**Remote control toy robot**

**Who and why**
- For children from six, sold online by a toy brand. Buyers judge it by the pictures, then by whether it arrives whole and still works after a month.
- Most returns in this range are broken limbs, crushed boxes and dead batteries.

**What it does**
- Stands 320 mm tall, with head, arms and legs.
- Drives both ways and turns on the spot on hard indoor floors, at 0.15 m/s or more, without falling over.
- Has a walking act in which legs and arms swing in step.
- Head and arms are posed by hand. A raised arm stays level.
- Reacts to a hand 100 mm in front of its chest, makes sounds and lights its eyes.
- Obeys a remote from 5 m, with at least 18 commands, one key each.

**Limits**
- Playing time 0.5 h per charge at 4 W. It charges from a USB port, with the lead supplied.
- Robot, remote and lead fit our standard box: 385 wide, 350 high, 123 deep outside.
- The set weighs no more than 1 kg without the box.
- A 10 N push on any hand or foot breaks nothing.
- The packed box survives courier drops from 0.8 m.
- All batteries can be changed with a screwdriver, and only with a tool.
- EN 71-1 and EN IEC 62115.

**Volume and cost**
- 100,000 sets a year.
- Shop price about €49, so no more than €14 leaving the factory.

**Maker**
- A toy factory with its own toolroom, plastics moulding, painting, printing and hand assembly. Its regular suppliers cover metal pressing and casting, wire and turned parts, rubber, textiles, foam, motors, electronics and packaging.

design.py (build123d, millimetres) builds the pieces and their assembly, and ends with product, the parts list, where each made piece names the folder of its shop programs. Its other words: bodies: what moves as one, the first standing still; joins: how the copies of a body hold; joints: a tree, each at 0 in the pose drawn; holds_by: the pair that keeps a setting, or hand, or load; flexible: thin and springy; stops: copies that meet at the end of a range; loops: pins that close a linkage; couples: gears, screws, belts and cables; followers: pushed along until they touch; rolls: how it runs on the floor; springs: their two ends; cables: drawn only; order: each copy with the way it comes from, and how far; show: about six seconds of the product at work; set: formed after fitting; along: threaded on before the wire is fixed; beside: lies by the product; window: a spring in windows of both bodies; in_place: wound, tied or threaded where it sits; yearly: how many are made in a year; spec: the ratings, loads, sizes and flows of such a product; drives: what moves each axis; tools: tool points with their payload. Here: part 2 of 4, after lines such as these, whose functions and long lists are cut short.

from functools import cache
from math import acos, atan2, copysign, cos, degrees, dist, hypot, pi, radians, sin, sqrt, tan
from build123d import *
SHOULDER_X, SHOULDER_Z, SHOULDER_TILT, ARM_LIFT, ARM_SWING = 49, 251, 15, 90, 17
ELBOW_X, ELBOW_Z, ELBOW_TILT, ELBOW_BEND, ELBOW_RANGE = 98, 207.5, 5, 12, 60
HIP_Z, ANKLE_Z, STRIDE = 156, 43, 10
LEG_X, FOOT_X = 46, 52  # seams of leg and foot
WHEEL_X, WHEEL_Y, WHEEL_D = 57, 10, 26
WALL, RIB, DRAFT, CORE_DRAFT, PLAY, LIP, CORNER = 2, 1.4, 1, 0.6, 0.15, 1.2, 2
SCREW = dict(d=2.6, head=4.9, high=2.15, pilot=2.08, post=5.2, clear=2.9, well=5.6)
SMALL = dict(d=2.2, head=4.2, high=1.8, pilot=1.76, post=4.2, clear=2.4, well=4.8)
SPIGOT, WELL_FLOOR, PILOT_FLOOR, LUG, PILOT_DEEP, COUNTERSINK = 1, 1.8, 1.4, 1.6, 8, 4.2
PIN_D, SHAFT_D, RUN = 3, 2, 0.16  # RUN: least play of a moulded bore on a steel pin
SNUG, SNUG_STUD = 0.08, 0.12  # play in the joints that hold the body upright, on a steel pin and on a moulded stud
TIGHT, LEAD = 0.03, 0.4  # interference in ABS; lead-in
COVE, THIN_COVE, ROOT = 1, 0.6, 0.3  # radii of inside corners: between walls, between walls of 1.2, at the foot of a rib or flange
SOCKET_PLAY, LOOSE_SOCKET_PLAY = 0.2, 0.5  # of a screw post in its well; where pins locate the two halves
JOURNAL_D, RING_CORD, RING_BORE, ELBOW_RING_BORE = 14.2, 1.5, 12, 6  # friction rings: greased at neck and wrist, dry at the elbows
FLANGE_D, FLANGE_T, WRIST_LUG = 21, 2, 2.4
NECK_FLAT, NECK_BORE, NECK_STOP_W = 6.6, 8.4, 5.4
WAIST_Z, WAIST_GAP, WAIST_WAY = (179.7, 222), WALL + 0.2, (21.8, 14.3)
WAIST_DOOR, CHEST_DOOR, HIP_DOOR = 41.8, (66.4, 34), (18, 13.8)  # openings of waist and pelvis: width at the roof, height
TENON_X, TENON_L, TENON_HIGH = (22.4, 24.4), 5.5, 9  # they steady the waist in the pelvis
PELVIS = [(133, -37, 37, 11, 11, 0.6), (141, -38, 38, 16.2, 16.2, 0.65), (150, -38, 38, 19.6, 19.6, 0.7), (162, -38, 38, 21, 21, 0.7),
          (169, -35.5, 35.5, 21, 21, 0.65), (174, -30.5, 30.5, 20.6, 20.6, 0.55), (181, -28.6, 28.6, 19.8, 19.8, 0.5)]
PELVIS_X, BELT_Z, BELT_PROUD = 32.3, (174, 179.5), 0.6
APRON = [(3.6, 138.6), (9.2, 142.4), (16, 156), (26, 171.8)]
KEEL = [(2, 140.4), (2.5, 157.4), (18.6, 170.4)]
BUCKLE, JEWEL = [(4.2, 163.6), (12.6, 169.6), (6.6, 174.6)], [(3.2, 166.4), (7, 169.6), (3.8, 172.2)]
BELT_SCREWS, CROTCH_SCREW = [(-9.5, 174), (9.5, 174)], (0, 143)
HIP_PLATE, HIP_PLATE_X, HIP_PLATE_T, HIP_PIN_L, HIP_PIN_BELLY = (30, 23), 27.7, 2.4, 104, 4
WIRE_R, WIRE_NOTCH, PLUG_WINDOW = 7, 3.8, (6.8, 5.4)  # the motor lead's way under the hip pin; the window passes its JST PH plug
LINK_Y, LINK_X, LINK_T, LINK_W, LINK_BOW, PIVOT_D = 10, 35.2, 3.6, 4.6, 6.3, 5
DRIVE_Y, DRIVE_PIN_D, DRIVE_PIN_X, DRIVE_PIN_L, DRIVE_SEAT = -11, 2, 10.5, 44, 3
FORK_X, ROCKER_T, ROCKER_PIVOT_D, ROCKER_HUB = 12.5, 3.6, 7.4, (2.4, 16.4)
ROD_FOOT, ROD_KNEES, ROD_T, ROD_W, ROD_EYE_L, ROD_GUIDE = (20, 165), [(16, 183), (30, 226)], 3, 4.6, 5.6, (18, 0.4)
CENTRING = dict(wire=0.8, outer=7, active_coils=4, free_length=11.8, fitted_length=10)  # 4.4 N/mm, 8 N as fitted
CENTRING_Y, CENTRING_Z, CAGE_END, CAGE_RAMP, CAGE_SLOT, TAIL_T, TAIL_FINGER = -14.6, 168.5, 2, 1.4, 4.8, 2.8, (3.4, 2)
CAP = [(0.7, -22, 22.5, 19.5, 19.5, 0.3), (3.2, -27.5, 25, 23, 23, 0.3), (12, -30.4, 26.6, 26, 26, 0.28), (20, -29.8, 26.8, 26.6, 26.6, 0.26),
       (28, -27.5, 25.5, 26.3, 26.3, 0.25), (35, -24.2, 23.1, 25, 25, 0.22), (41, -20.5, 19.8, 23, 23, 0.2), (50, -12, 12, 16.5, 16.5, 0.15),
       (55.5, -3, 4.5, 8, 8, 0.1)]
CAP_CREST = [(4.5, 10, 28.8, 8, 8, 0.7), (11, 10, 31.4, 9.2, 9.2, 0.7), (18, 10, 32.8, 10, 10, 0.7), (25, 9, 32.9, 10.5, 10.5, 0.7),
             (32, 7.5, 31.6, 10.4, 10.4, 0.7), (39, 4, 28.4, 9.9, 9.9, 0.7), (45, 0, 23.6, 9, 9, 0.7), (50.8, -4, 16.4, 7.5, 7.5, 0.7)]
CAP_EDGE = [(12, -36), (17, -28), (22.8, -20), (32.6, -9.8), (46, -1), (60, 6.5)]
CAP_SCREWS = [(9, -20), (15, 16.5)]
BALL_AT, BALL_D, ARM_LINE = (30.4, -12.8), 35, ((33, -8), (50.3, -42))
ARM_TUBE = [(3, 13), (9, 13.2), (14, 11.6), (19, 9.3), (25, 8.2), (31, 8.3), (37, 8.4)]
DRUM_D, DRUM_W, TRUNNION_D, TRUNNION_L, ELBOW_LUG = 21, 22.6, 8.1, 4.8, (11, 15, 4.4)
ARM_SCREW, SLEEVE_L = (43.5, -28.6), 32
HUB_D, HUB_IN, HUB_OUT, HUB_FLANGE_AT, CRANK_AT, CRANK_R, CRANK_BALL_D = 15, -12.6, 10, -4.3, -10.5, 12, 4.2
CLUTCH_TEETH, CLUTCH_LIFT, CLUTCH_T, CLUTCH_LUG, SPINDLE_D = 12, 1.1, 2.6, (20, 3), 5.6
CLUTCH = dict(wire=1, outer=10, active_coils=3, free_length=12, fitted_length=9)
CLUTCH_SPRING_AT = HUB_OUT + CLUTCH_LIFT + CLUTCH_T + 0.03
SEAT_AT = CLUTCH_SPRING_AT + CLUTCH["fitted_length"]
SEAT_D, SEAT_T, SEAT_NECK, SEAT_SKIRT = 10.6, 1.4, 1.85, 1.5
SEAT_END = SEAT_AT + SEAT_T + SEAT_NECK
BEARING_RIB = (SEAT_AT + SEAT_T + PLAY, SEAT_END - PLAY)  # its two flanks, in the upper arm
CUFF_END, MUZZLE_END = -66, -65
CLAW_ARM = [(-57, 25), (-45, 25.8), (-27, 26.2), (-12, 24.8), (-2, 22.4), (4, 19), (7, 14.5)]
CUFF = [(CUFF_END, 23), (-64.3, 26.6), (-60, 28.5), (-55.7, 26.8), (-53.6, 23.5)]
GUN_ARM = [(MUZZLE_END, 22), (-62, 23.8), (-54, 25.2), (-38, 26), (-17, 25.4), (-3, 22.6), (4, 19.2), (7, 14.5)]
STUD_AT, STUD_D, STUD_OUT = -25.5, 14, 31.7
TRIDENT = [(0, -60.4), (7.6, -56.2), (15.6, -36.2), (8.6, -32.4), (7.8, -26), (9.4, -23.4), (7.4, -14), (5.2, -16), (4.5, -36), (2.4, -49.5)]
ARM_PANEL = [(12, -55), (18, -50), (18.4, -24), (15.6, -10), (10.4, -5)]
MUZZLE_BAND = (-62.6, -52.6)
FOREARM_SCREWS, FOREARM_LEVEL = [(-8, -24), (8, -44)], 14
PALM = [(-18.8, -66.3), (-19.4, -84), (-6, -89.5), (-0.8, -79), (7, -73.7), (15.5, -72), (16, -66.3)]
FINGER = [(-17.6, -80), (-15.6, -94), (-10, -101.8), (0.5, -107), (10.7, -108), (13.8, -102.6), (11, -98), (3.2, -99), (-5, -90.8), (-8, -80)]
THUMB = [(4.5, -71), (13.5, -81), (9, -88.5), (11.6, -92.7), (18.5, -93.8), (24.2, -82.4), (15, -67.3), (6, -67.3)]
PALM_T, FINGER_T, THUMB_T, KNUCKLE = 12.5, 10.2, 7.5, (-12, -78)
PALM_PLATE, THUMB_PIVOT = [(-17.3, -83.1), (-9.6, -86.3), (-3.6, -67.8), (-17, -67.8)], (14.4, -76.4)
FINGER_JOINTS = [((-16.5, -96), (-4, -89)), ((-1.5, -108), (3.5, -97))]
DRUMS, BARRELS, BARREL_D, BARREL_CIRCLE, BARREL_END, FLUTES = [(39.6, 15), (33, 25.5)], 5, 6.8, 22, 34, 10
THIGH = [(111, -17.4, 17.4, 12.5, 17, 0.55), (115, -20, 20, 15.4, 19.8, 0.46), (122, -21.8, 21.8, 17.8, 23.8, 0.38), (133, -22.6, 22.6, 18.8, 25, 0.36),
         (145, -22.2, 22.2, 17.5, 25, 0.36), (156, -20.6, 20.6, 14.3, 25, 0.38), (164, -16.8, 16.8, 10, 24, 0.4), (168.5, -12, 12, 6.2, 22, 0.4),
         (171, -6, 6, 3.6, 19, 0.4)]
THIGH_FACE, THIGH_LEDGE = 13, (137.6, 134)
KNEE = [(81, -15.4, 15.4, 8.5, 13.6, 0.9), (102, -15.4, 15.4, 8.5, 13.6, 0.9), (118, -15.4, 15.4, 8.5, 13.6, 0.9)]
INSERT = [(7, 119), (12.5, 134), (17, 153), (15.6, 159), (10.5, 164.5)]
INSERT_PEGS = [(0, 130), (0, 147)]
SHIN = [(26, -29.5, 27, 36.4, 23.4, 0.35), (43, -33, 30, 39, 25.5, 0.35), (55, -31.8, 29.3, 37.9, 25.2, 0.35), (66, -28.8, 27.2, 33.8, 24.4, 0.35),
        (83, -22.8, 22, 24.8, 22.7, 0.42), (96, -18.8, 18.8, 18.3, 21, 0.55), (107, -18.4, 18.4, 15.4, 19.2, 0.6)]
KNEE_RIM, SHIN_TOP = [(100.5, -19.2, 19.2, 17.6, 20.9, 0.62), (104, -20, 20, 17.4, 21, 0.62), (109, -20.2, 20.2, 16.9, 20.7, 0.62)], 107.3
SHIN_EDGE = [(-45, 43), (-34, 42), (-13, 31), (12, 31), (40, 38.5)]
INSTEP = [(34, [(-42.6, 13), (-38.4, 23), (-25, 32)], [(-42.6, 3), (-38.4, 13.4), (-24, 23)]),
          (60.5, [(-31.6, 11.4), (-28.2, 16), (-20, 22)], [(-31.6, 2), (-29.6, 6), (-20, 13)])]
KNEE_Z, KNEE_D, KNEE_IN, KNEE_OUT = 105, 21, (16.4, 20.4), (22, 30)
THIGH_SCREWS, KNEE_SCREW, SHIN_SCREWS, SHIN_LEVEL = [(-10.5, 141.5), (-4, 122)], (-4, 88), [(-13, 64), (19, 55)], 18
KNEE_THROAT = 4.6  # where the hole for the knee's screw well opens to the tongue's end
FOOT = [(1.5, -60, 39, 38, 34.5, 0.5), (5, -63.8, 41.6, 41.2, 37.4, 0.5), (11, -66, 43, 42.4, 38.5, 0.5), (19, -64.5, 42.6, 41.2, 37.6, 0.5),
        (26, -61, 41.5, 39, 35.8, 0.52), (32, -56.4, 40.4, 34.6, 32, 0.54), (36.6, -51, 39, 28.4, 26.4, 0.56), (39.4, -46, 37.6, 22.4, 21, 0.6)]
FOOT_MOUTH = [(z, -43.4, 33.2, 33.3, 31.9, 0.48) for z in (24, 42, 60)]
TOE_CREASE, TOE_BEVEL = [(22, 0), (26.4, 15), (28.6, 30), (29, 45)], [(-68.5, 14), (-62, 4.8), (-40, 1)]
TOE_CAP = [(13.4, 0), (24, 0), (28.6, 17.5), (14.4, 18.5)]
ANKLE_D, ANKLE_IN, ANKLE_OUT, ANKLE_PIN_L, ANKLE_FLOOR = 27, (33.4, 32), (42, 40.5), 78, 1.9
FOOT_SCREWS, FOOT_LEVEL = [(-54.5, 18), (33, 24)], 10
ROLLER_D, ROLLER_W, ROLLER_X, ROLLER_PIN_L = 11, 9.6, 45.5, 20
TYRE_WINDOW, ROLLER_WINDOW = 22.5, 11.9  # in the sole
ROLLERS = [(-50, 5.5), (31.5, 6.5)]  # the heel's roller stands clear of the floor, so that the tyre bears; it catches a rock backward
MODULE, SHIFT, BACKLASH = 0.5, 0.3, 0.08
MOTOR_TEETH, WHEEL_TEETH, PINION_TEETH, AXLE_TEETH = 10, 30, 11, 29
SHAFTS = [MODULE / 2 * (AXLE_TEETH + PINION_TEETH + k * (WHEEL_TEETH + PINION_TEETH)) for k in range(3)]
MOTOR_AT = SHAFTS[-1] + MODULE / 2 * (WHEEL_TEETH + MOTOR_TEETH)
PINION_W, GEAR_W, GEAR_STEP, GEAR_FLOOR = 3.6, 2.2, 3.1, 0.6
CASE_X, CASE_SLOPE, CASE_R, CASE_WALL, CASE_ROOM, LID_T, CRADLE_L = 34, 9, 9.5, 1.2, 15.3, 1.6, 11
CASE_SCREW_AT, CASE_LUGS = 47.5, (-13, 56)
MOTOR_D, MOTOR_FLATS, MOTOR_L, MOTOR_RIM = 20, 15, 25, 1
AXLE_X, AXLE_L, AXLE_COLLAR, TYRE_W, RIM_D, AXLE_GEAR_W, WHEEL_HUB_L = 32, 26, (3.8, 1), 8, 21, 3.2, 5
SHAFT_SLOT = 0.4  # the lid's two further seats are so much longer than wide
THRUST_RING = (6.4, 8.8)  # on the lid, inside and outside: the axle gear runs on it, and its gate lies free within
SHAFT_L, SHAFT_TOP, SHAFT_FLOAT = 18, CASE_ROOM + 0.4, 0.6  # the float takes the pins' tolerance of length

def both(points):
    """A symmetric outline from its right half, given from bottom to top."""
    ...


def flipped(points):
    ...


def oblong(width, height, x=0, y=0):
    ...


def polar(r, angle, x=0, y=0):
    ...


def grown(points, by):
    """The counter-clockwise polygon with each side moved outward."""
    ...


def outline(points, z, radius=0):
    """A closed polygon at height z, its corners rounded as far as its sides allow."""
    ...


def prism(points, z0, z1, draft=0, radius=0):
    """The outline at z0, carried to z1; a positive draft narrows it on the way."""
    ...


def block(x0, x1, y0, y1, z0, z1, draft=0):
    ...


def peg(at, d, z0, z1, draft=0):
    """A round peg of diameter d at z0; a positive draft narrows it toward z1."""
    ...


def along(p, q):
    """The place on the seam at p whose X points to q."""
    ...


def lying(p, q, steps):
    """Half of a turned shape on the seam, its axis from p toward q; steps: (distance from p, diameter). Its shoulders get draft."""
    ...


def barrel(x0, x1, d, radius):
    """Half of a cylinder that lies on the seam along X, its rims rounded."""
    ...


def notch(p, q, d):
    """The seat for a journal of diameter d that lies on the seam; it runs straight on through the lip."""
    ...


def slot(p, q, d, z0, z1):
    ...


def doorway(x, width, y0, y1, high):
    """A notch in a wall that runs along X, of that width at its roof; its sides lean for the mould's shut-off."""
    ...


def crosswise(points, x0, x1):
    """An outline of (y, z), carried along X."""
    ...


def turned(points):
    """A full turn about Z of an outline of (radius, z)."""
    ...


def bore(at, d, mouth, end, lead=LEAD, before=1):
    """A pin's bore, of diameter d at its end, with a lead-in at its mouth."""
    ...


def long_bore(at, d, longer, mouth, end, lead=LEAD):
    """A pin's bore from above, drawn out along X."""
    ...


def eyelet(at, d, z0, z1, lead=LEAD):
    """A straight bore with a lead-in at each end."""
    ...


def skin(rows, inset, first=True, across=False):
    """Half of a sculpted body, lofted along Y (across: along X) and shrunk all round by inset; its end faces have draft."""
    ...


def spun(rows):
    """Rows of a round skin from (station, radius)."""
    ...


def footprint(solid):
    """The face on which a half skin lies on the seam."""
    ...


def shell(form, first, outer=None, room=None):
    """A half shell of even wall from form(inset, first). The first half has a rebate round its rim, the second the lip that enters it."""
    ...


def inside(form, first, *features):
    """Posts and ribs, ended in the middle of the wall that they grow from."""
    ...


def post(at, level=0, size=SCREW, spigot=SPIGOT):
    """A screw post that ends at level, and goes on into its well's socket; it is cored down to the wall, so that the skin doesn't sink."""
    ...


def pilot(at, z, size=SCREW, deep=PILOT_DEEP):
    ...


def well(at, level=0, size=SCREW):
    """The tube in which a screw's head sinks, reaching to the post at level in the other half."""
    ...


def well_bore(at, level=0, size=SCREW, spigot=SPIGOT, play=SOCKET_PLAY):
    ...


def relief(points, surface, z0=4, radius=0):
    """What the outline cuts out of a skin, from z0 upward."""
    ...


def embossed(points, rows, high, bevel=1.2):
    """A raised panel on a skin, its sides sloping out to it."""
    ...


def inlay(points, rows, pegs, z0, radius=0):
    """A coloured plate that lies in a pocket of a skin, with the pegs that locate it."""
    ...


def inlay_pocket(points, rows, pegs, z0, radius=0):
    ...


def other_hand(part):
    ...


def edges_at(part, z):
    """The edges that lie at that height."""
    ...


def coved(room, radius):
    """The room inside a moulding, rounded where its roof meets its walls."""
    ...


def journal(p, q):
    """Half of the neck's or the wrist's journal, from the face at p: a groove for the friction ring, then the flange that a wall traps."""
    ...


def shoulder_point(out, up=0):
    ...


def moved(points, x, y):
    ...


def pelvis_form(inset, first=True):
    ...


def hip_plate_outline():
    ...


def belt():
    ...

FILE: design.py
def pelvis_half(first, outer):
    """Open at the top to the waist, and at each side for a hip plate; the tapered grooves close on the plate's corners, so that it can't turn."""
    half_high, corner = HIP_PLATE[1] / 2, hip_plate_outline()[0][0]
    cradles = [block(s * (HIP_PLATE_X - 1.6), s * (PELVIS_X - 1.2), HIP_Z + t * (half_high - 2), HIP_Z + t * (half_high + 1.5), LIP + 0.3, 30, -CORE_DRAFT)
               for s in (1, -1) for t in (1, -1)]
    groove = prism(oblong(HIP_PLATE_T + 0.36, HIP_PLATE[1] + 2 * corner * tan(radians(CORE_DRAFT))), 0, 16, CORE_DRAFT)
    groove &= Pos(0, 0, -0.2) * Rot(0, -90, 0) * prism(grown(hip_plate_outline(), 0.2), -2, 2)
    with BuildPart() as half:
        add(shell(pelvis_form, first, outer))
        add(inside(pelvis_form, first, *cradles))
        for s in (1, -1):
            add(Pos(s * (HIP_PLATE_X + HIP_PLATE_T / 2), HIP_Z) * groove, mode=Mode.SUBTRACT)
            add(Rot(0, 0, 90) * doorway(HIP_Z, HIP_DOOR[0], s * (HIP_PLATE_X + 0.5), s * 40, HIP_DOOR[1]), mode=Mode.SUBTRACT)
        add([doorway(0, WAIST_DOOR, BELT_Z[1] - 3, BELT_Z[1] + 2, WAIST_WAY[1]),
             block(-25.9, 25.9, BELT_Z[1] - 3.5, BELT_Z[1] + 2, -3, LUG + 0.1)], mode=Mode.SUBTRACT)
        add(doorway(0, 2 * TENON_X[1], BELT_Z[1] - 3, BELT_Z[1] + 2, TENON_HIGH + 0.1), mode=Mode.SUBTRACT)
    return half.part


def spring_cage():
    """Holds the centring spring at its fitted length. Its ends have ramps to squeeze the spring in, and slots for the rocker's fingers."""
    end, r, rim = CENTRING["fitted_length"] / 2, CENTRING["outer"] / 2 + 0.25, -ROCKER_Y - ROCKER_T + 0.4
    pocket = prism(oblong(2 * end, 2 * r, 0, CENTRING_Z), -CENTRING_Y, 30, CORE_DRAFT)
    sections = [(end + CAGE_RAMP, r + 0.1, rim), (end + 0.04, r + 0.05, rim + 1.9), (end, r, -CENTRING_Y)]
    ramps = Solid.make_loft([outline(oblong(2 * x, 2 * y, 0, CENTRING_Z), z) for x, y, z in sections], ruled=True)
    cage = prism(oblong(2 * (end + CAGE_END), 2 * (r + 1.2), 0, CENTRING_Z), rim, 30, -CORE_DRAFT)
    return cage.cut(pocket, ramps, prism(oblong(4 * end, CAGE_SLOT, 0, CENTRING_Z), rim, 30, CORE_DRAFT))


@cache
def make_pelvis_front():
    with BuildPart() as outer:
        add([pelvis_form(0), belt()])
        for points, high, bevel in ((APRON, 0.7, 1.3), (KEEL, 1.3, 1.2), (BUCKLE, 1.8, 1.1), (JEWEL, 2.3, 1.8)):
            add(embossed(both(points), PELVIS, high, bevel))
    with BuildPart() as pelvis:
        add(pelvis_half(True, outer.part))
        pivot = peg((0, HIP_Z), ROCKER_PIVOT_D, 3, 30, -CORE_DRAFT).fuse(peg((0, HIP_Z), ROCKER_PIVOT_D + 2.4, ROCKER_HUB[1] + 0.2, 30, -DRAFT))
        pivot = pivot.cut(peg((0, HIP_Z), ROCKER_PIVOT_D - 3.4, 3, 30, CORE_DRAFT))
        add(inside(pelvis_form, True, *[post(at, LUG, spigot=0) for at in BELT_SCREWS], post(CROTCH_SCREW), pivot, *spring_cage().solids()))
    return pelvis.part


@cache
def make_pelvis_back():
    with BuildPart() as outer:
        add([pelvis_form(0), belt()])
        add(embossed(both(APRON), PELVIS, 0.7, 1.3))
    with BuildPart() as pelvis:
        add(pelvis_half(False, outer.part))
        add(inside(pelvis_form, False, *[well(at, -LUG) for at in BELT_SCREWS], well(CROTCH_SCREW)))
        add([*[well_bore(at, -LUG, spigot=0) for at in BELT_SCREWS], well_bore(CROTCH_SCREW)], mode=Mode.SUBTRACT)
    return pelvis.part


# ================================================================ arms
ELBOW = Pos(ELBOW_X - SHOULDER_X, ELBOW_Z - SHOULDER_Z) * Rot(0, 0, ELBOW_TILT)  # on the seam of the upper arm
TILTED = Rot(0, 0, SHOULDER_TILT)
SLEEVE_D = HUB_D + 0.2 + 2 * WALL
ELBOW_RING_AT = DRUM_W / 2 + TRUNNION_L / 2


@cache
def cap_form(inset, first=True):
    return skin(CAP, inset, across=True).fuse(skin(CAP_CREST, inset, across=True))


@cache
def cap_half(first):
    """The shoulder cap, cut away over the ball of the upper arm, whose lugs its screws clamp."""
    band = [*CAP_EDGE[1:], *[(x - 2.6, y + 3.4) for x, y in reversed(CAP_EDGE[1:])]]
    with BuildPart() as outer:
        add(cap_form(0))
        add(relief(moved([(9, -38), (13, -38), *band], 0.8, -0.8), skin(CAP, -0.7, across=True), 0, 14))
    with BuildPart() as cap:
        add(shell(cap_form, first, outer.part))
        add(prism([(-6, CAP_EDGE[0][1]), *CAP_EDGE, (CAP_EDGE[-1][0], 42), (-6, 42)], -3, 40, DRAFT, 14), mode=Mode.INTERSECT)
        add(notch((-1, 0), (4.5, 0), SLEEVE_D + 0.3), mode=Mode.SUBTRACT)
        add(inside(cap_form, first, *[post(at, LUG, spigot=0) if first else well(at, -LUG) for at in CAP_SCREWS]))
        if not first:
            add([well_bore(at, -LUG, spigot=0) for at in CAP_SCREWS], mode=Mode.SUBTRACT)
    return cap.part


def make_left_cap_front():
    return cap_half(True)


def make_left_cap_back():
    return other_hand(cap_half(False))


def make_right_cap_front():
    return other_hand(cap_half(True))


def make_right_cap_back():
    return cap_half(False)


@cache
def upper_arm_form(inset, first=True):
    """Sleeve on the shoulder's axis, ball, tube and the elbow's drum."""
    sleeve, drum, side = SLEEVE_D - 2 * inset, DRUM_D - 2 * inset, DRUM_W / 2 - inset
    with BuildPart() as form:
        add(TILTED * Pos(*BALL_AT) * Rot(0, 0, 70) * Solid.make_sphere(BALL_D / 2 - inset, angle1=0))
        add(TILTED * barrel(0.8 - inset, SLEEVE_L - inset, sleeve, COVE if inset else 0))
        add(along(*ARM_LINE) * skin(spun(ARM_TUBE), inset, across=True))
        add(ELBOW * (barrel(-side, side, drum, 2 * COVE) if inset else
                     lying((0, 0), (1, 0), [(-side, drum - 2), (1 - side, drum), (side - 1, drum), (side, drum - 2)])))
    return form.part


@cache
def upper_arm_half(first):
    groove, (lug_w, lug_l, lug_t) = 0.7 * RING_CORD, ELBOW_LUG
    trunnion = [(DRUM_W / 2 - 1, TRUNNION_D), (ELBOW_RING_AT - groove, TRUNNION_D), (ELBOW_RING_AT - groove, ELBOW_RING_BORE),
                (ELBOW_RING_AT + groove, ELBOW_RING_BORE), (ELBOW_RING_AT + groove, TRUNNION_D), (DRUM_W / 2 + TRUNNION_L, TRUNNION_D - 0.4)]
    screw_lugs = [[(x - 4.4, y + copysign(3.6, y)), (x + 3.6, y + copysign(3.6, y)), (x + 3.6, copysign(SLEEVE_D / 2 - 1, y)),
                   (x - 4.4, copysign(SLEEVE_D / 2 - 1, y))] for x, y in CAP_SCREWS]
    with BuildPart() as arm:
        add(upper_arm_form(0))
        add([TILTED * prism(points, 0, LUG) for points in screw_lugs])
        add([ELBOW * lying((0, 0), (s, 0), trunnion) for s in (1, -1)])
        add(ELBOW * block(-lug_w / 2, lug_w / 2, -lug_l, 1 - DRUM_D / 2, 0, lug_t / 2))  # the elbow's stop
        add(upper_arm_form(WALL), mode=Mode.SUBTRACT)
        bearing = TILTED * block(*BEARING_RIB, -34, 12, 0, 20, -CORE_DRAFT)  # runs on the spring seat's neck
        add(inside(upper_arm_form, first, bearing, post(ARM_SCREW) if first else well(ARM_SCREW)))
        flanks = arm.faces().sort_by_distance((TILTED * Pos(sum(BEARING_RIB) / 2, 0, 3)).position)[:2]
        fillet([e for flank in flanks for e in flank.edges() if (e @ 0.5).Z > 2 * WALL], THIN_COVE)
        add(TILTED * notch((SEAT_AT, 0), (SEAT_END + 1, 0), SPINDLE_D + 0.1), mode=Mode.SUBTRACT)
        key_way = block(HUB_OUT + CLUTCH_LIFT - 0.4, CLUTCH_SPRING_AT + CLUTCH_LIFT + 0.4, -CLUTCH_LUG[1] / 2 - 0.1, CLUTCH_LUG[1] / 2 + 0.1, 6, 12)
        add([TILTED * key_way, *[TILTED * peg(at, SCREW["clear"], 0, LUG) for at in CAP_SCREWS]], mode=Mode.SUBTRACT)
        if not first:
            add(well_bore(ARM_SCREW), mode=Mode.SUBTRACT)
    return arm.part


def make_left_upper_arm_front():
    return upper_arm_half(True)


def make_left_upper_arm_back():
    return other_hand(upper_arm_half(False))


def make_right_upper_arm_front():
    return other_hand(upper_arm_half(True))


def make_right_upper_arm_back():
    return upper_arm_half(False)


def forearm_body(rows, inset):
    d, out = STUD_D - 2 * inset, STUD_OUT - inset
    return skin(spun(rows), inset).fuse(lying((0, STUD_AT), (1, STUD_AT), [(-out, d - 2), (1 - out, d), (out - 1, d), (out, d - 2)]))


@cache
def claw_arm_form(inset, first=True):
    return forearm_body([(CLAW_ARM[0][0] - 6, CLAW_ARM[0][1] - 0.6), *CLAW_ARM[1:]], inset).fuse(skin(spun(CUFF), inset))


@cache
def gun_arm_form(inset, first=True):
    return forearm_body(GUN_ARM, inset)


def forearm_half(form, first, outer=None):
    """Open at the top for the elbow's drum, with the seats of its trunnions and one stop for its lug."""
    side, (_, lug_l, lug_t), turn = DRUM_W / 2 + 0.4, ELBOW_LUG, radians(ELBOW_RANGE)
    seats = [block(s * side, s * (side + 3.6), -6.2, 8, 0, 30, -CORE_DRAFT) for s in (1, -1)]
    stop_y, stop_z = lug_t / 2 * sin(turn) - (lug_l - 2) * cos(turn) + 0.04, (lug_l - 2) * sin(turn) + lug_t / 2 * cos(turn)
    if first:
        stops = [block(x - RIB / 2, x + RIB / 2, -lug_l - 1, -DRUM_D / 2 - 1, lug_t / 2 + 0.04, 30, -CORE_DRAFT) for x in (-3.5, 3.5)]
    else:
        stops = [block(-5.5, 5.5, stop_y, stop_y + RIB, stop_z, 30, -CORE_DRAFT), *[block(x - RIB / 2, x + RIB / 2, stop_y + 1, 8, stop_z, 30, -CORE_DRAFT)
                                                                                    for x in (-3.5, 3.5)]]
    screws = [post(at, FOREARM_LEVEL) if first else well(at, FOREARM_LEVEL) for at in (FOREARM_SCREWS if first else [(-x, y) for x, y in FOREARM_SCREWS])]
    with BuildPart() as half:
        add(shell(form, first, outer))
        if not first:
            add(block(-side - 5, side + 5, 1, 10, -3, 0), mode=Mode.SUBTRACT)
        add(inside(form, first, *seats, *stops, *screws))
        add(block(-side - 0.5, side + 0.5, 2.2, 12, -3, 30, -6) if first else doorway(0, 2 * side + 0.4, 3, 12, DRUM_D / 2 + 0.6), mode=Mode.SUBTRACT)
        add(notch((-side - TRUNNION_L, 0), (side + TRUNNION_L, 0), TRUNNION_D + 0.3), mode=Mode.SUBTRACT)
        if not first:
            add([well_bore((-x, y), FOREARM_LEVEL) for x, y in FOREARM_SCREWS], mode=Mode.SUBTRACT)
    return half.part


@cache
def claw_arm_half(first):
    side = 1 if first else -1
    with BuildPart() as half:
        add(forearm_half(claw_arm_form, first))
        add(inside(claw_arm_form, first, block(side * (WRIST_LUG + 0.04), side * (WRIST_LUG + 2.2), CUFF_END + 1, CUFF_END + 4.4, FLANGE_D / 2 + 0.7, 30,
                                               -CORE_DRAFT)))  # wrist stop
        add(notch((0, CUFF_END - 1), (0, CUFF_END + WALL + 1), JOURNAL_D + 0.3), mode=Mode.SUBTRACT)
    return half.part


def make_claw_forearm_front():
    return claw_arm_half(True)


def make_claw_forearm_back():
    return claw_arm_half(False)


@cache
def gun_arm_half(first):
    flange_top, r = MUZZLE_END + WALL + 0.5 + LUG, DRUMS[0][0] / 2
    with BuildPart() as outer:
        add(gun_arm_form(0))
        add(relief(oblong(60, MUZZLE_BAND[1] - MUZZLE_BAND[0], 0, sum(MUZZLE_BAND) / 2), skin(spun(GUN_ARM), -0.3), 0))
        if first:
            add(embossed(both(ARM_PANEL), spun(GUN_ARM), 0.5, 1))
            add(embossed([*TRIDENT, (0, -52), *flipped(TRIDENT[1:])], spun(GUN_ARM), 1.2, 0.9))
    with BuildPart() as half:
        add(forearm_half(gun_arm_form, first, outer.part))
        ribs = [block(x - RIB / 2, x + RIB / 2, flange_top + 0.2, flange_top + 4, 14, 30, -CORE_DRAFT) for x in (-8, 8)]
        add(inside(gun_arm_form, first, *ribs, block(-RIB / 2, RIB / 2, MUZZLE_END + 1, flange_top + 4, r + 0.3, 30)))  # they trap and key the barrels
        add(notch((0, MUZZLE_END - 1), (0, MUZZLE_END + WALL + 0.45), 2 * r + 0.3), mode=Mode.SUBTRACT)
    return half.part


def make_gun_forearm_front():
    return gun_arm_half(True)


def make_gun_forearm_back():
    return gun_arm_half(False)


@cache
def claw_form(inset):
    with BuildPart() as form:
        for points, high in ((PALM, PALM_T), (FINGER, FINGER_T), (THUMB, THUMB_T)):
            limb = prism(grown(points, -inset), 0, high - inset, 3, max(2.2 - inset, 0.8))
            add(coved(limb, THIN_COVE) if inset else limb)
    return form.part


@cache
def claw_half(first):
    """Palm, thumb and one of the two fingers, with the wrist's journal."""
    wall, top = 1.6, PALM[0][1]
    with BuildPart() as claw:
        add(claw_form(0))
        add([prism(PALM_PLATE, PALM_T - 1, PALM_T + 0.4, 8, 1), peg(KNUCKLE, 9.4, PALM_T - 1, PALM_T + 1, 8),
             peg(THUMB_PIVOT, 5.6, THUMB_T - 1, THUMB_T + 0.7, 8)])
        add([slot(p, q, 1, FINGER_T - 0.4, FINGER_T + 1) for p, q in FINGER_JOINTS], mode=Mode.SUBTRACT)
        add(journal((0, top), (0, 0)))
        add(block(-FLANGE_D / 2 - 3, 1 - FLANGE_D / 2, top + WALL + 0.8, top + WALL + 0.4 + FLANGE_T, 0, WRIST_LUG))  # meets the wrist stops
        add([claw_form(wall), notch((0, top - 2.5), (0, top + 6), NECK_BORE)], mode=Mode.SUBTRACT)
        add(prism([(-22, -112), (16, -112), (16, -95.6), (4, -95.6), (0, -91.5), (-22, -91.5)], 0, 1.1), mode=Mode.SUBTRACT)
        if first:
            add(post(KNUCKLE, 0, SMALL) & block(-40, 40, -120, 0, -2, PALM_T - 1))
            add(peg(KNUCKLE, 5, PALM_T + 0.1, PALM_T + 2), mode=Mode.SUBTRACT)
        else:
            add(well(KNUCKLE, 0, SMALL) & block(-40, 40, -120, 0, -2, PALM_T - 1))
            add(well_bore(KNUCKLE, 0, SMALL), mode=Mode.SUBTRACT)
    return claw.part


def make_claw_front():
    return claw_half(True)


def make_claw_back():
    return other_hand(claw_half(False))


@cache
def make_barrels():
    (big, first), (small, second), wall, low = *[(d / 2, z) for d, z in DRUMS], 1.8, -WALL - 0.5 - LUG
    with BuildPart() as barrels:
        add(turned([(big - wall, low), (big + 1.1, low), (big + 1.1, low + LUG), (big, low + LUG), (big - 0.4, first - 0.8), (big - 1.2, first),
                    (small, first), (small - 0.25, second - 0.8), (small - 1, second), (0, second), (0, second - wall), (small - wall - 0.25, second - wall),
                    (small - wall, first - wall), (big - wall - 0.4, first - wall)]))
        fillet([*edges_at(barrels, first - wall).filter_by(GeomType.CIRCLE), *edges_at(barrels, second - wall).filter_by(GeomType.CIRCLE)], COVE)
        with PolarLocations(BARREL_CIRCLE / 2, BARRELS):
            add(peg((0, 0), BARREL_D, second - 1, BARREL_END, DRAFT))
            add(peg((0, 0), BARREL_D - 3.2, second, BARREL_END, -DRAFT), mode=Mode.SUBTRACT)
        with PolarLocations(big + 1.9, FLUTES, 18):
            add(peg((0, 0), 4.8, 1, first + 1, -2), mode=Mode.SUBTRACT)
        with PolarLocations(0, 2, 90):
            add(block(big + 0.1, big + 2, -RIB / 2 - 0.1, RIB / 2 + 0.1, low, low + LUG), mode=Mode.SUBTRACT)
    return barrels.part


# ================================================================ legs
def swing_slot(centre, radius, d, pin, z0, z1, over=0):
    """The slot in which a pin at that radius swings through the stride; without over, its ends are the stops."""
    angle = STRIDE + over - degrees((d - pin) / 2 / abs(radius))
    return slot(polar(radius, -angle, *centre), polar(radius, angle, *centre), d, z0, z1)


@cache
def thigh_form(inset, first):
    thigh = skin(THIGH, inset, first)
    if not first:
        (high, low), face = THIGH_LEDGE, THIGH_FACE - inset
        thigh = thigh.cut(crosswise([(high - inset, face), (180, face), (180, 2 * THIGH_FACE + 2), (low - inset - 0.9, 2 * THIGH_FACE + 2)], -40, 40))
    return thigh.fuse(skin(KNEE, inset, first))


@cache
def thigh_half(first):
    """With the knee's tongue, which the shin grips; the inner half has the stop slot. Both bear the drive pin, on short seats that let it bend."""
    hip, drive, pin_end = (0, HIP_Z), (DRIVE_Y, HIP_Z), DRIVE_PIN_X + DRIVE_PIN_L - LEG_X
    hip_bore = bore(hip, PIN_D + SNUG - 0.04 * first, 0.2, THIGH_FACE + 0.2)
    with BuildPart() as thigh:
        room = thigh_form(WALL, first)
        flat_side = room.edges().filter_by(lambda e: (e @ 0.5).Z > THIGH_FACE - WALL - 1 and (e @ 0.5).Y > THIGH_LEDGE[1] - 3 * WALL)
        add(shell(thigh_form, first, room=room if first else room.fillet(COVE, flat_side)))
        add(block(-30, 30, KNEE[0][0] - 2, KNEE[0][0] + WALL + 0.6, -3, 30, -DRAFT), mode=Mode.SUBTRACT)
        seat_at = pin_end - DRIVE_SEAT - LEAD if first else THIGH_FACE - DRIVE_SEAT
        add(inside(thigh_form, first, peg(hip, PIN_D + 3.2, 0.2, 30, -CORE_DRAFT).cut(hip_bore), peg(drive, DRIVE_PIN_D + 3, seat_at, 30, -CORE_DRAFT),
                   *[post(at) if first else well(at) for at in THIGH_SCREWS]))
        add(peg(KNEE_SCREW, SCREW["post"] + 0.4 if first else SCREW["well"] + 3.1, 2, 20), mode=Mode.SUBTRACT)
        if first:
            add(bore(drive, DRIVE_PIN_D - TIGHT, seat_at, pin_end, 2 * LEAD), mode=Mode.SUBTRACT)
            add(inlay_pocket(both(INSERT), THIGH, INSERT_PEGS, 3, 5), mode=Mode.SUBTRACT)
        else:
            add([well_bore(at) for at in THIGH_SCREWS], mode=Mode.SUBTRACT)
            add(block(KNEE_SCREW[0] - KNEE_THROAT / 2, KNEE_SCREW[0] + KNEE_THROAT / 2, KNEE[0][0], KNEE_SCREW[1], 2, 20), mode=Mode.SUBTRACT)
            add([swing_slot(hip, LINK_Y, PIVOT_D + 2.2, PIVOT_D + 1.7, 8, 16), prism(oblong(*PLUG_WINDOW, 0, HIP_Z - WIRE_R), 8, 16, 0, 0.8)],
                mode=Mode.SUBTRACT)
            add([hip_bore, eyelet(drive, DRIVE_PIN_D - TIGHT, seat_at, THIGH_FACE)], mode=Mode.SUBTRACT)
            add(peg(hip, PIN_D + SNUG + 2 * LEAD, THIGH_FACE, THIGH_FACE - 2 * LEAD, 45), mode=Mode.SUBTRACT)
    return thigh.part


def make_left_thigh_outer():
    return thigh_half(True)


def make_left_thigh_inner():
    return other_hand(thigh_half(False))


def make_right_thigh_outer():
    return other_hand(thigh_half(True))


def make_right_thigh_inner():
    return thigh_half(False)


@cache
def make_thigh_insert():
    with BuildPart() as insert:
        add(inlay(both(INSERT), THIGH, INSERT_PEGS, 3, 5))
    return insert.part

def instep(inset, first):
    """The faceted guard on the front of the shin."""
    wires = []
    for (z, *halves), lean in zip(INSTEP, (0, -0.02)):
        (y, flat), *corners = halves[not first]
        section = [(y, 0), (y + 0.04 * flat, max(flat - 0.3 * inset, 0.8)), *[(u - 0.2 * inset, w - 0.9 * inset) for u, w in corners], (-18, 0)]
        wires.append(Wire.make_polygon([(u + 1.1 * inset, z - 1.6 * inset + lean * w, w) for u, w in section]))
    return Solid.make_loft(wires, ruled=True)


@cache
def shin_form(inset, first):
    return skin(SHIN, inset, first).fuse(instep(inset, first))


def disc(at, d, z0, z1, notches):
    """A joint's cover: a chamfered disc with notches round its rim."""
    r = d / 2
    cover = turned([(0, z0), (r + (z1 - 2.6 - z0) * tan(radians(DRAFT)) - 0.2, z0), (r - 0.2, z1 - 2.6), (r - 2.4, z1), (r - 5, z1), (r - 5.5, z1 - 0.5),
                    (0, z1 - 0.5)])
    return Pos(*at) * cover.cut(*[Rot(0, 0, 360 * (k + 0.5) / notches) * block(r - 1.7, r + 1, -0.9, 0.9, z1 - 2, z1 + 1, -3) for k in range(notches)])


@cache
def shin_half(first):
    ankle, knee, crown, k = (0, ANKLE_Z), (0, KNEE_Z), SHIN[1][3 if first else 4], not first
    screws = [(KNEE_SCREW, 0), *[(at, SHIN_LEVEL) for at in SHIN_SCREWS]]
    with BuildPart() as shin:
        add(shell(shin_form, first, shin_form(0, first).fuse(skin(KNEE_RIM, 0, first), disc(knee, KNEE_D, 8, KNEE_OUT[k], 10))))
        add(prism([*SHIN_EDGE, (SHIN_EDGE[-1][0], 120), (SHIN_EDGE[0][0], 120)], -3, 45, DRAFT, 10), mode=Mode.INTERSECT)
        add([peg(knee, KNEE_D - 4, 5, KNEE_OUT[k] - 2.6, DRAFT), block(-30, 30, SHIN_TOP, SHIN_TOP + 20, -3, KNEE_IN[k], DRAFT)], mode=Mode.SUBTRACT)
        tongue = skin([(KNEE_Z - 2, *KNEE[0][1:]), (KNEE_Z, *KNEE[0][1:]), (KNEE_Z + 5, *KNEE[0][1:])], -PLAY, first)
        add([tongue, block(KNEE[0][1] - PLAY, KNEE[0][2] + PLAY, KNEE_Z - 2, KNEE_Z + 5, -3, 0)], mode=Mode.SUBTRACT)
        add(inside(shin_form, first, peg(ankle, PIN_D + 3.4, crown - 9, 50, -CORE_DRAFT),
                   *[post(at, level) if first else well(at, level) for at, level in screws]))
        add([bore(ankle, PIN_D + SNUG, crown - 9, crown + 1), swing_slot(ankle, LINK_Y, PIN_D + 0.7, PIN_D, 15, 50, 3)], mode=Mode.SUBTRACT)
        if not first:
            add(peg(ankle, PIN_D + 3.4, crown + 1, crown - 1, 45), mode=Mode.SUBTRACT)
            add([well_bore(at, level) for at, level in screws], mode=Mode.SUBTRACT)
    return shin.part


def make_left_shin_outer():
    return shin_half(True)


def make_left_shin_inner():
    return other_hand(shin_half(False))


def make_right_shin_outer():
    return other_hand(shin_half(True))


def make_right_shin_inner():
    return shin_half(False)


def drive_point(along_train):
    """A point of the gear train, seen from the side of the foot."""
    return polar(along_train, 180 - CASE_SLOPE, WHEEL_Y, WHEEL_D / 2)


@cache
def foot_form(inset, first):
    return skin(FOOT, inset, first) & prism(grown([*TOE_BEVEL, (50, TOE_BEVEL[-1][1] - 3), (50, 50), (TOE_BEVEL[0][0], 50)], -inset), 0, 50, DRAFT)


@cache
def foot_half(first):
    """A shoe, open at the top for the shin; both ankle pins are pressed into the inner ankle disc, and the outer one closes on their ends."""
    k, ankle, pins = not first, (0, ANKLE_Z), [(0, ANKLE_Z), (LINK_Y, ANKLE_Z)]
    near, far, sole = ANKLE_IN[k], ANKLE_OUT[k], FOOT[0][0]
    strap = both([(7.5, 21), (11.4, 36.5)])
    roller_in, roller_out = FOOT_X - ROLLER_X + ROLLER_W / 2 + 0.2, FOOT_X - ROLLER_X - ROLLER_W / 2 - 0.2
    start = -roller_out if first else roller_in
    with BuildPart() as outer:
        add(foot_form(0, first))
        add(skin(FOOT, -0.9, first) & crosswise([(50, 0), (50, TOE_CREASE[-1][1]), *reversed(TOE_CREASE)], -75, -8))  # it ends in the strap
        add(skin(FOOT, -0.45, first) & crosswise(TOE_CAP, -75, -40))
        add([disc(ankle, ANKLE_D, 20, far, 12), prism(strap, 20, far - 2.8, DRAFT, 2)])
    with BuildPart() as foot:
        add(shell(foot_form, first, outer.part))
        mouth = skin(FOOT_MOUTH, 0, first)
        add([mouth, Solid.extrude(footprint(mouth), (0, 0, -3))], mode=Mode.SUBTRACT)
        add([peg(ankle, ANKLE_D - 4.2, 28, far - 2.4, DRAFT), prism(both([(5.6, 23), (8.4, 36)]), 28, far - 4.8, DRAFT, 0.8)], mode=Mode.SUBTRACT)
        add([peg(at, PIN_D + 2.4, near, far - 2.3, -DRAFT) for at in pins])
        add([bore(at, PIN_D + SNUG if first else PIN_D - 0.07, near, far - ANKLE_FLOOR, before=3) for at in pins], mode=Mode.SUBTRACT)
        if first:
            add(doorway(WHEEL_Y, TYRE_WINDOW, 0, sole + 3, WHEEL_X - FOOT_X + TYRE_W / 2 + 2), mode=Mode.SUBTRACT)
            motor_end = CASE_X + CASE_ROOM + CASE_WALL + MOTOR_L + 2.1 - FOOT_X
            posts = [peg(drive_point(MOTOR_AT), 8, motor_end, 50, -CORE_DRAFT).cut(peg(drive_point(MOTOR_AT), 5.2, motor_end, 50, CORE_DRAFT))]
        else:
            add([doorway(y, ROLLER_WINDOW, 0, sole + 5, roller_in) for y, _ in ROLLERS], mode=Mode.SUBTRACT)
            add(block(WHEEL_Y - 9, WHEEL_Y + 6, sole + 1.3, sole + 4, -3, FOOT_X - CASE_X + LID_T + 1, DRAFT), mode=Mode.SUBTRACT)  # room for the gear case
            add(block(WHEEL_Y - 11.5, WHEEL_Y + 11.5, 0, sole + 4.5, -3, 0), mode=Mode.SUBTRACT)  # the lip is left out beside the tyre
            posts = [post(drive_point(at), FOOT_X - CASE_X + LID_T, spigot=0) for at in CASE_LUGS]
        bearers = [prism(both([(2, sole + 1.2), (2, z + 2)]), max(start, 0), 50, -CORE_DRAFT, 1.6).moved(Pos(y, 0)) for y, z in ROLLERS]
        add(inside(foot_form, first, *posts, *bearers, *[post(at, FOOT_LEVEL) if first else well(at, FOOT_LEVEL) for at in FOOT_SCREWS]))
        if first:
            add([peg(at, SHAFT_D + 1.9, start, 0.5) for at in ROLLERS])
        add([peg(at, SHAFT_D + 0.08, start, start + (ROLLER_PIN_L - ROLLER_W) / 2, CORE_DRAFT) for at in ROLLERS], mode=Mode.SUBTRACT)
        if not first:
            add([well_bore(at, FOOT_LEVEL, play=LOOSE_SOCKET_PLAY) for at in FOOT_SCREWS], mode=Mode.SUBTRACT)
    return foot.part


def make_left_foot_outer():
    return foot_half(True)


def make_left_foot_inner():
    return other_hand(foot_half(False))


def make_right_foot_outer():
    return other_hand(foot_half(True))


def make_right_foot_inner():
    return foot_half(False)


# ================================================================ walking linkage and shoulder clutch
def eyed_bar(path, width, thick, eyes):
    """A flat bar along the path, with an eye (outside, bore, length) at each end."""
    with BuildPart() as bar:
        add([slot(p, q, width, 0, thick) for p, q in zip(path, path[1:])])
        for at, (outside, hole, length) in zip((path[0], path[-1]), eyes):
            add(peg(at, outside, (thick - length) / 2, (thick + length) / 2))
            add(eyelet(at, hole, (thick - length) / 2, (thick + length) / 2), mode=Mode.SUBTRACT)
    return bar.part


def make_leg_link():
    """As long as the leg, and parallel to it: it keeps the sole level with the pelvis."""
    drop, bow = ANKLE_Z - HIP_Z, LINK_BOW - LINK_Y
    return eyed_bar([(0, 0), (bow, -22), (bow, drop + 22), (0, drop)], LINK_W, LINK_T,
                    [(PIVOT_D + 3.4, PIVOT_D + SNUG_STUD, LINK_T), (PIN_D + 3.6, PIN_D + SNUG, LINK_T)])


def make_arm_rod():
    """Its long upper eye is shut in between the shoulder hub and the guide rib of the back, so that the crank's ball stays 1 mm or more inside."""
    path = moved([ROD_FOOT, *ROD_KNEES, shoulder_point(CRANK_AT)], -ROD_FOOT[0], -ROD_FOOT[1])
    return eyed_bar(path, ROD_W, ROD_T, [(PIVOT_D + 3.4, PIVOT_D + 0.2, ROD_T), (CRANK_BALL_D + 3.2, CRANK_BALL_D + 0.2, ROD_EYE_L)])


def pivot_stud(at, z0, shoulder, end, draft=0):
    """A shouldered stud for an eye, which a washer-head screw keeps on."""
    r, wide = PIVOT_D / 2, PIVOT_D / 2 + 0.8
    return Pos(*at) * turned([(0, z0), (wide + (shoulder - z0) * tan(radians(CORE_DRAFT)), z0), (wide, shoulder),
                              (r + (end - shoulder) * tan(radians(draft)), shoulder), (r, end - 0.3), (r - 0.3, end), (0, end)])


def make_hip_plate():
    """Stands in the pelvis: it is pressed against the hip pin's shoulder and carries the upper end of the leg link. The motor lead lies in a notch."""
    end, hub_end = LINK_X + LINK_T + 0.2 - HIP_PLATE_X, LEG_X - THIGH_FACE - HIP_PLATE_X - 0.2
    with BuildPart() as plate:
        add(prism(hip_plate_outline(), 0, HIP_PLATE_T))
        add([peg((0, 0), PIN_D + 4, HIP_PLATE_T, hub_end), pivot_stud((LINK_Y, 0), HIP_PLATE_T, end - LINK_T - 0.4, end)])
        add([eyelet((0, 0), PIN_D - 0.06, 0, hub_end, 0.2), pilot((LINK_Y, 0), end, deep=-end),
             swing_slot((0, 0), DRIVE_Y, DRIVE_PIN_D + 1, DRIVE_PIN_D, 0, end, 3)], mode=Mode.SUBTRACT)
        add([slot((0, s * (WIRE_R + 0.2)), (0, s * HIP_PLATE[1]), WIRE_NOTCH, 0, end) for s in (1, -1)], mode=Mode.SUBTRACT)
    return plate.part


ROCKER_Y = DRIVE_Y - ROCKER_T / 2
ROD_END = CRANK_R + ROD_T / 2 + 0.2


def make_rocker():
    """A see-saw: each fork takes a leg's drive pin, each stud an arm rod, and the tail's two fingers span the centring spring.

    Either way the spring's preload must be overcome; it outweighs one raised arm, and is still light enough for one wheel's push to make a stride.
    """
    jaw, tail, (x, y) = (DRIVE_PIN_D + SNUG) / 2, CENTRING_Z - HIP_Z, (ROD_FOOT[0], ROD_FOOT[1] - HIP_Z)
    fork = [(FORK_X + 2, -4.8), (FORK_X + 2, -jaw - 0.7), (FORK_X + 0.2, -jaw), (FORK_X - 0.2, -jaw), (FORK_X - 3.2, -jaw - 0.9), (FORK_X - 3.2, jaw + 0.9),
            (FORK_X - 0.2, jaw), (FORK_X + 0.2, jaw), (FORK_X + 5, jaw + 1.5)]
    web = [(3, 2.7), (FORK_X + 2.6, 2.7), (x - 1.6, y - 3.4), (x - 3, y - 1.4), (FORK_X + 2.2, 5.7), (3, 5.3)]  # takes the twist of the studs
    edge = [(6, -6.2), *fork, (x + 2.6, y - 2), (x - 1.8, y + 2.6), (FORK_X + 2, 6), (4, 5.8)]
    span, (finger_w, finger_h) = CENTRING["fitted_length"] / 2, TAIL_FINGER
    low, high, tip = tail - finger_h / 2, tail + finger_h / 2, CENTRING_Y - CENTRING["outer"] / 2 - 0.2 - ROCKER_Y
    fingers = [(span, 0, ROCKER_T), (span + 0.05, 0.08, tip + 0.6), (span + 0.05 + LEAD, 0.1, tip)]  # inner face, draft of the others, level
    front, back = -ROCKER_HUB[1] - ROCKER_Y, -ROCKER_HUB[0] - ROCKER_Y
    with BuildPart() as rocker:
        add(prism(both(edge), 0, ROCKER_T))
        add([peg((0, 0), ROCKER_PIVOT_D + 4, 0.5, end, DRAFT) for end in (front, back)])
        add([prism(points, ROCKER_T, back - 0.4, CORE_DRAFT) for points in (web, flipped(web))])
        add([peg((s * x, y), 7.2, 0, ROCKER_T) for s in (1, -1)])
        add([pivot_stud((s * x, y), ROCKER_T, CRANK_R - ROD_T / 2 - 0.2 - ROCKER_Y, ROD_END - ROCKER_Y, CORE_DRAFT) for s in (1, -1)])
        add(prism(both([(3.6, 4.4), (span + finger_w + 0.2, low - 0.2), (span + finger_w + 0.2, high + 0.2)]), ROCKER_T, ROCKER_T + TAIL_T))
        sections = [outline([(face, low + less), (span + finger_w - less, low + less), (span + finger_w - less, high - less), (face, high - less)], z)
                    for face, less, z in fingers]
        finger = Solid.make_loft(sections, ruled=True)
        add([finger, finger.mirror(Plane.YZ)])
        add(peg((0, 0), ROCKER_PIVOT_D + SNUG_STUD, back, front, -CORE_DRAFT), mode=Mode.SUBTRACT)
        for s in (1, -1):
            add([pilot((s * x, y), ROD_END - ROCKER_Y, deep=-PILOT_DEEP - 1), peg((s * x, y), 3.2, 0, ROD_END - ROCKER_Y - PILOT_DEEP, CORE_DRAFT)],
                mode=Mode.SUBTRACT)
    return rocker.part


def face_teeth(z, turn=0):
    """The clutch's ring of radial teeth, standing on z."""
    pitch, teeth = 360 / CLUTCH_TEETH, []
    flanks = [(-0.42, z), (0.42, z), (0.08, z + CLUTCH_LIFT), (-0.08, z + CLUTCH_LIFT)]
    for k in range(CLUTCH_TEETH):
        ends = [Wire.make_polygon([(r, r * tan(radians(share * pitch)), h) for share, h in flanks]) for r in (4.2, HUB_D / 2 - 0.4)]
        teeth.append(Rot(0, 0, turn + k * pitch) * Solid.make_loft(ends, ruled=True))
    return teeth


def make_shoulder_hub():
    """Turns in the torso's wall; the rod works its ball, and its teeth carry the arm along.

    The flanks of the gap in its flange meet a rib of the back, which holds the hub while the clutch clicks, and so spares rod and rocker.
    """
    r, spindle, flange, pilot_end = HUB_D / 2, SPINDLE_D / 2, HUB_FLANGE_AT + FLANGE_T, SEAT_AT - PILOT_DEEP
    beside = RIB / 2 / cos(radians(ARM_SWING)) - (HUB_FLANGE_AT - CRANK_AT) * tan(radians(DRAFT))
    flank = [(x, beside + x * tan(radians(ARM_SWING))) for x in (r + 4, r - 0.3)]
    with BuildPart() as hub:
        add(turned([(r - 1.8, HUB_IN), (r - 0.1, HUB_IN), (r, HUB_FLANGE_AT), (r + 2.5, HUB_FLANGE_AT), (r + 2.5, flange), (r + 0.05, flange),
                    (r - 0.08, HUB_OUT), (spindle, HUB_OUT), (spindle - 0.15, SEAT_AT), (0, SEAT_AT), (0, pilot_end), (1.2, pilot_end),
                    (1.3, HUB_OUT - 2), (r - 2.05, HUB_OUT - 2)]))
        add(pilot((0, 0), SEAT_AT, deep=-PILOT_DEEP - 0.5), mode=Mode.SUBTRACT)
        add(face_teeth(HUB_OUT))
        gap = [*flank, *[(x, -y) for x, y in reversed(flank)]]
        add(prism(gap, CRANK_AT, HUB_OUT + 2, -DRAFT), mode=Mode.SUBTRACT)  # it also lets the mould reach the crank
        crank = Plane((CRANK_R, 0, CRANK_AT), x_dir=(0, 1, 0), z_dir=(1, 0, 0))
        add([Solid.make_cone(1.9, 1.15, CRANK_R - r + 1, crank.offset(r - 1 - CRANK_R)), Solid.make_sphere(CRANK_BALL_D / 2, crank)])
        add(block(CRANK_R + CRANK_BALL_D / 2 - 0.5, 2 * CRANK_R, -3, 3, CRANK_AT - 3, CRANK_AT + 3), mode=Mode.SUBTRACT)  # a flat for the gate
    return hub.part


def make_spring_seat():
    """Its screw draws it down on the hub's spindle and so preloads the clutch, which goes into the arm as one unit; the arm runs on its neck."""
    r, neck, skirt = SEAT_D / 2, SPINDLE_D / 2, CLUTCH["outer"] / 2 - CLUTCH["wire"] - PLAY
    with BuildPart() as seat:
        add(turned([(neck + 0.1, -SEAT_SKIRT), (skirt - 0.3, -SEAT_SKIRT), (skirt, 0), (r, 0), (r, SEAT_T - LEAD), (r - 2 * LEAD, SEAT_T), (neck, SEAT_T),
                    (neck - 0.03, SEAT_T + SEAT_NECK), (SCREW["clear"] / 2, SEAT_T + SEAT_NECK), (SCREW["clear"] / 2 + 0.03, 0), (neck - 0.1, 0)]))
    return seat.part


def make_clutch_ring():
    with BuildPart() as ring:
        add([peg((0, 0), HUB_D - 0.1, 0, CLUTCH_T), prism(oblong(*CLUTCH_LUG), 0, CLUTCH_T)])
        add(face_teeth(CLUTCH_T, 180 / CLUTCH_TEETH))
        add(peg((0, 0), SPINDLE_D + 0.2, 0, CLUTCH_T), mode=Mode.SUBTRACT)
    return ring.part


def coil(spring):
    with BuildPart() as tube:
        with BuildSketch():
            Circle(spring["outer"] / 2)
            Circle(spring["outer"] / 2 - spring["wire"], mode=Mode.SUBTRACT)
        extrude(amount=spring["fitted_length"])
    return tube.part


def make_clutch_spring():
    return coil(CLUTCH)


def make_centring_spring():
    return coil(CENTRING)


# ================================================================ foot drive
def spur(count, shift, z0, z1):
    """Involute teeth of 20 degrees; one stands on +X."""
    angle, pitch = radians(20), MODULE * count / 2
    base, tip, root = pitch * cos(angle), pitch + MODULE * (0.92 + shift), pitch - MODULE * (1.2 - shift)
    roll = lambda r: tan(acos(min(base / r, 1))) - acos(min(base / r, 1))
    half = lambda r: degrees((pi / 2 + 2 * shift * tan(angle) - BACKLASH / MODULE / 2) / count + roll(pitch) - roll(r))
    start, edges = max(base, root), []
    for turn in (360 * k / count for k in range(count)):
        rising, falling = ([polar(r, turn + s * half(r)) for r in (start, (start + tip) / 2, tip)] for s in (-1, 1))
        gap = [falling[0], *([polar(root, turn + half(start)), polar(root, turn + 360 / count - half(start))] if root < base else []),
               polar(start, turn + 360 / count - half(start))]
        edges += [Edge.make_three_point_arc(*rising), Edge.make_line(rising[2], falling[2]), Edge.make_three_point_arc(*falling[::-1]),
                  *map(Edge.make_line, gap, gap[1:])]
    return Pos(0, 0, z0) * Solid.extrude(Face(Wire(edges)), (0, 0, z1 - z0))


@cache
def make_cluster_gear():
    with BuildPart() as gear:
        add([spur(PINION_TEETH, SHIFT, 0, PINION_W), spur(WHEEL_TEETH, -SHIFT, PINION_W, PINION_W + GEAR_W)])
        add(bore((0, 0), SHAFT_D + RUN - 0.02, 0, PINION_W + GEAR_W, 0.1), mode=Mode.SUBTRACT)
    return gear.part


def make_axle_gear():
    with BuildPart() as gear:
        add(spur(AXLE_TEETH, -SHIFT, 0, AXLE_GEAR_W))
        add(bore((0, 0), PIN_D - 0.07, 0, AXLE_GEAR_W, 0.1), mode=Mode.SUBTRACT)
    return gear.part


def make_motor_pinion():
    with BuildPart() as gear:
        add(spur(MOTOR_TEETH, SHIFT, 0, AXLE_GEAR_W))
        add(bore((0, 0), SHAFT_D - 0.07, 0, AXLE_GEAR_W, 0.3), mode=Mode.SUBTRACT)
    return gear.part


def gear_level(k):
    return GEAR_FLOOR + k * GEAR_STEP


def case_outline():
    end = MOTOR_AT + MOTOR_D / 2 + 0.5 + CASE_WALL
    return [(-CASE_R, -4.4), (-4.4, -CASE_R), (end - 4, -CASE_R), (end, -5.5), (end, 5.5), (end - 4, CASE_R), (-4.4, CASE_R), (-CASE_R, 4.4)]


def motor_can(grow, z0, z1, draft=0, rim=0):
    """rim: the radius round its face at z0."""
    can = peg((0, 0), MOTOR_D + 2 * grow, z0, z1, draft) & block(-20, 20, -MOTOR_FLATS / 2 - grow, MOTOR_FLATS / 2 + grow, z0, z1, draft)
    return can.fillet(rim, edges_at(can, z0)) if rim else can


@cache
def make_gear_case():
    """Symmetric about the line of its shafts, so that it serves both feet. The shafts wedge in their seats, and stand while the gears go on."""
    top = CASE_ROOM + CASE_WALL
    with BuildPart() as case:
        add([prism(case_outline(), 0, top, CORE_DRAFT, 5), slot((CASE_LUGS[0], 0), (-CASE_R + 1, 0), 7, 0, CASE_WALL)])
        add(coved(prism(grown(case_outline(), -CASE_WALL), 0, CASE_ROOM, CORE_DRAFT, 4), THIN_COVE), mode=Mode.SUBTRACT)
        add(Pos(MOTOR_AT, 0) * motor_can(RIB, top, top + CRADLE_L, DRAFT))
        add(Pos(MOTOR_AT, 0) * motor_can(0.02, top, top + CRADLE_L, -0.7, THIN_COVE), mode=Mode.SUBTRACT)
        add([peg((x, 0), SHAFT_D + 2.2, gear_level(k) + PINION_W + GEAR_W + 0.2, CASE_ROOM, -CORE_DRAFT) for k, x in enumerate(SHAFTS)])
        add([peg((0, 0), PIN_D + 2.4, top - 5, CASE_ROOM, -CORE_DRAFT), peg((0, 0), PIN_D + 2.4, top, top + 1.7)])
        fillet([e for w in case.faces().filter_by(Plane.XY).filter_by_position(Axis.Z, CASE_ROOM - 0.01, CASE_ROOM + 0.01)[0].inner_wires() for e in w.edges()],
               THIN_COVE)
        add(block(-CASE_R + 0.6, -3.6, -RIB / 2, RIB / 2, GEAR_FLOOR + AXLE_GEAR_W + 0.2, CASE_ROOM, -CORE_DRAFT))  # keeps the axle gear in its plane
        add([peg((CASE_SCREW_AT, 0), SMALL["post"], 0, CASE_ROOM, -CORE_DRAFT), block(CASE_SCREW_AT, case_outline()[3][0] - 0.8, -1.6, 1.6, 0, CASE_ROOM,
                                                                                      -CORE_DRAFT)])
        add([bore((x, 0), SHAFT_D - 0.02, gear_level(k) + PINION_W + GEAR_W + 0.2, SHAFT_TOP, 0.3) for k, x in enumerate(SHAFTS)], mode=Mode.SUBTRACT)
        add([peg((0, 0), PIN_D + 2 * RUN, top - 5, top + 2, CORE_DRAFT), peg((MOTOR_AT, 0), 6.5, CASE_ROOM - 1, top + 1), pilot((CASE_SCREW_AT, 0), 0, SMALL),
             peg((CASE_LUGS[0], 0), SCREW["clear"], 0, CASE_WALL)], mode=Mode.SUBTRACT)
    return case.part


@cache
def make_gear_lid():
    """The first shaft, which bears most, has a round seat; the others have slots along the train, which take the scatter of the centres."""
    floor = SHAFT_TOP - SHAFT_L - SHAFT_FLOAT
    with BuildPart() as lid:
        add([prism(case_outline(), -LID_T, 0, 0, 5), slot((CASE_LUGS[0], 0), (CASE_LUGS[1], 0), 7, -LID_T, 0)])
        add(prism([(CASE_SCREW_AT, -8), (CASE_LUGS[1] + 1, -3), (CASE_LUGS[1] + 1, 3), (CASE_SCREW_AT, 8)], -LID_T, 0))
        add([peg((x, 0), SHAFT_D + 2.2, gear_level(k) - 0.2, 0, -CORE_DRAFT) for k, x in enumerate(SHAFTS)])
        add(peg((0, 0), THRUST_RING[1], 0, GEAR_FLOOR - 0.2).cut(peg((0, 0), THRUST_RING[0], 0, GEAR_FLOOR)))
        add([peg((0, 0), PIN_D + 2.4, -LID_T, AXLE_X - CASE_X), *[peg((x, 0), SHAFT_D + 2.4, -LID_T, floor - 1, DRAFT) for x in SHAFTS]])
        add([block(SHAFTS[2], MOTOR_AT, s * (CASE_R - CASE_WALL - 0.1), s * (CASE_R - 2 * CASE_WALL), 0, 1.5) for s in (1, -1)])  # they locate it in the case
        add(bore((SHAFTS[0], 0), SHAFT_D + 0.02, gear_level(0) - 0.2, floor), mode=Mode.SUBTRACT)
        add([long_bore((x, 0), SHAFT_D + 0.06, SHAFT_SLOT, gear_level(k) - 0.2, floor, 0.3) for k, x in enumerate(SHAFTS) if k], mode=Mode.SUBTRACT)
        add([bore((0, 0), PIN_D + RUN, 0, AXLE_X - CASE_X, 0.3), peg((CASE_SCREW_AT, 0), SMALL["clear"], -LID_T, 0),
             *[peg((x, 0), SCREW["clear"], -LID_T, 0) for x in CASE_LUGS]], mode=Mode.SUBTRACT)
    return lid.part


def make_wheel():
    r, hub, hole, end = RIM_D / 2, PIN_D / 2 + 1.9, PIN_D / 2 - 0.03, TYRE_W - WHEEL_HUB_L
    with BuildPart() as wheel:
        add(turned([(hole, end + 0.3), (hole + 0.3, end), (hub, end), (hub + 0.06, TYRE_W - 2), (r - 1.6, TYRE_W - 2), (r - 1.45, -1), (r + 1.2, -1),
                    (r + 1.15, 0), (r + 0.12, 0), (r, TYRE_W - 0.4), (r - 0.4, TYRE_W), (hole + 0.3, TYRE_W), (hole, TYRE_W - 0.3)]))
    return wheel.part
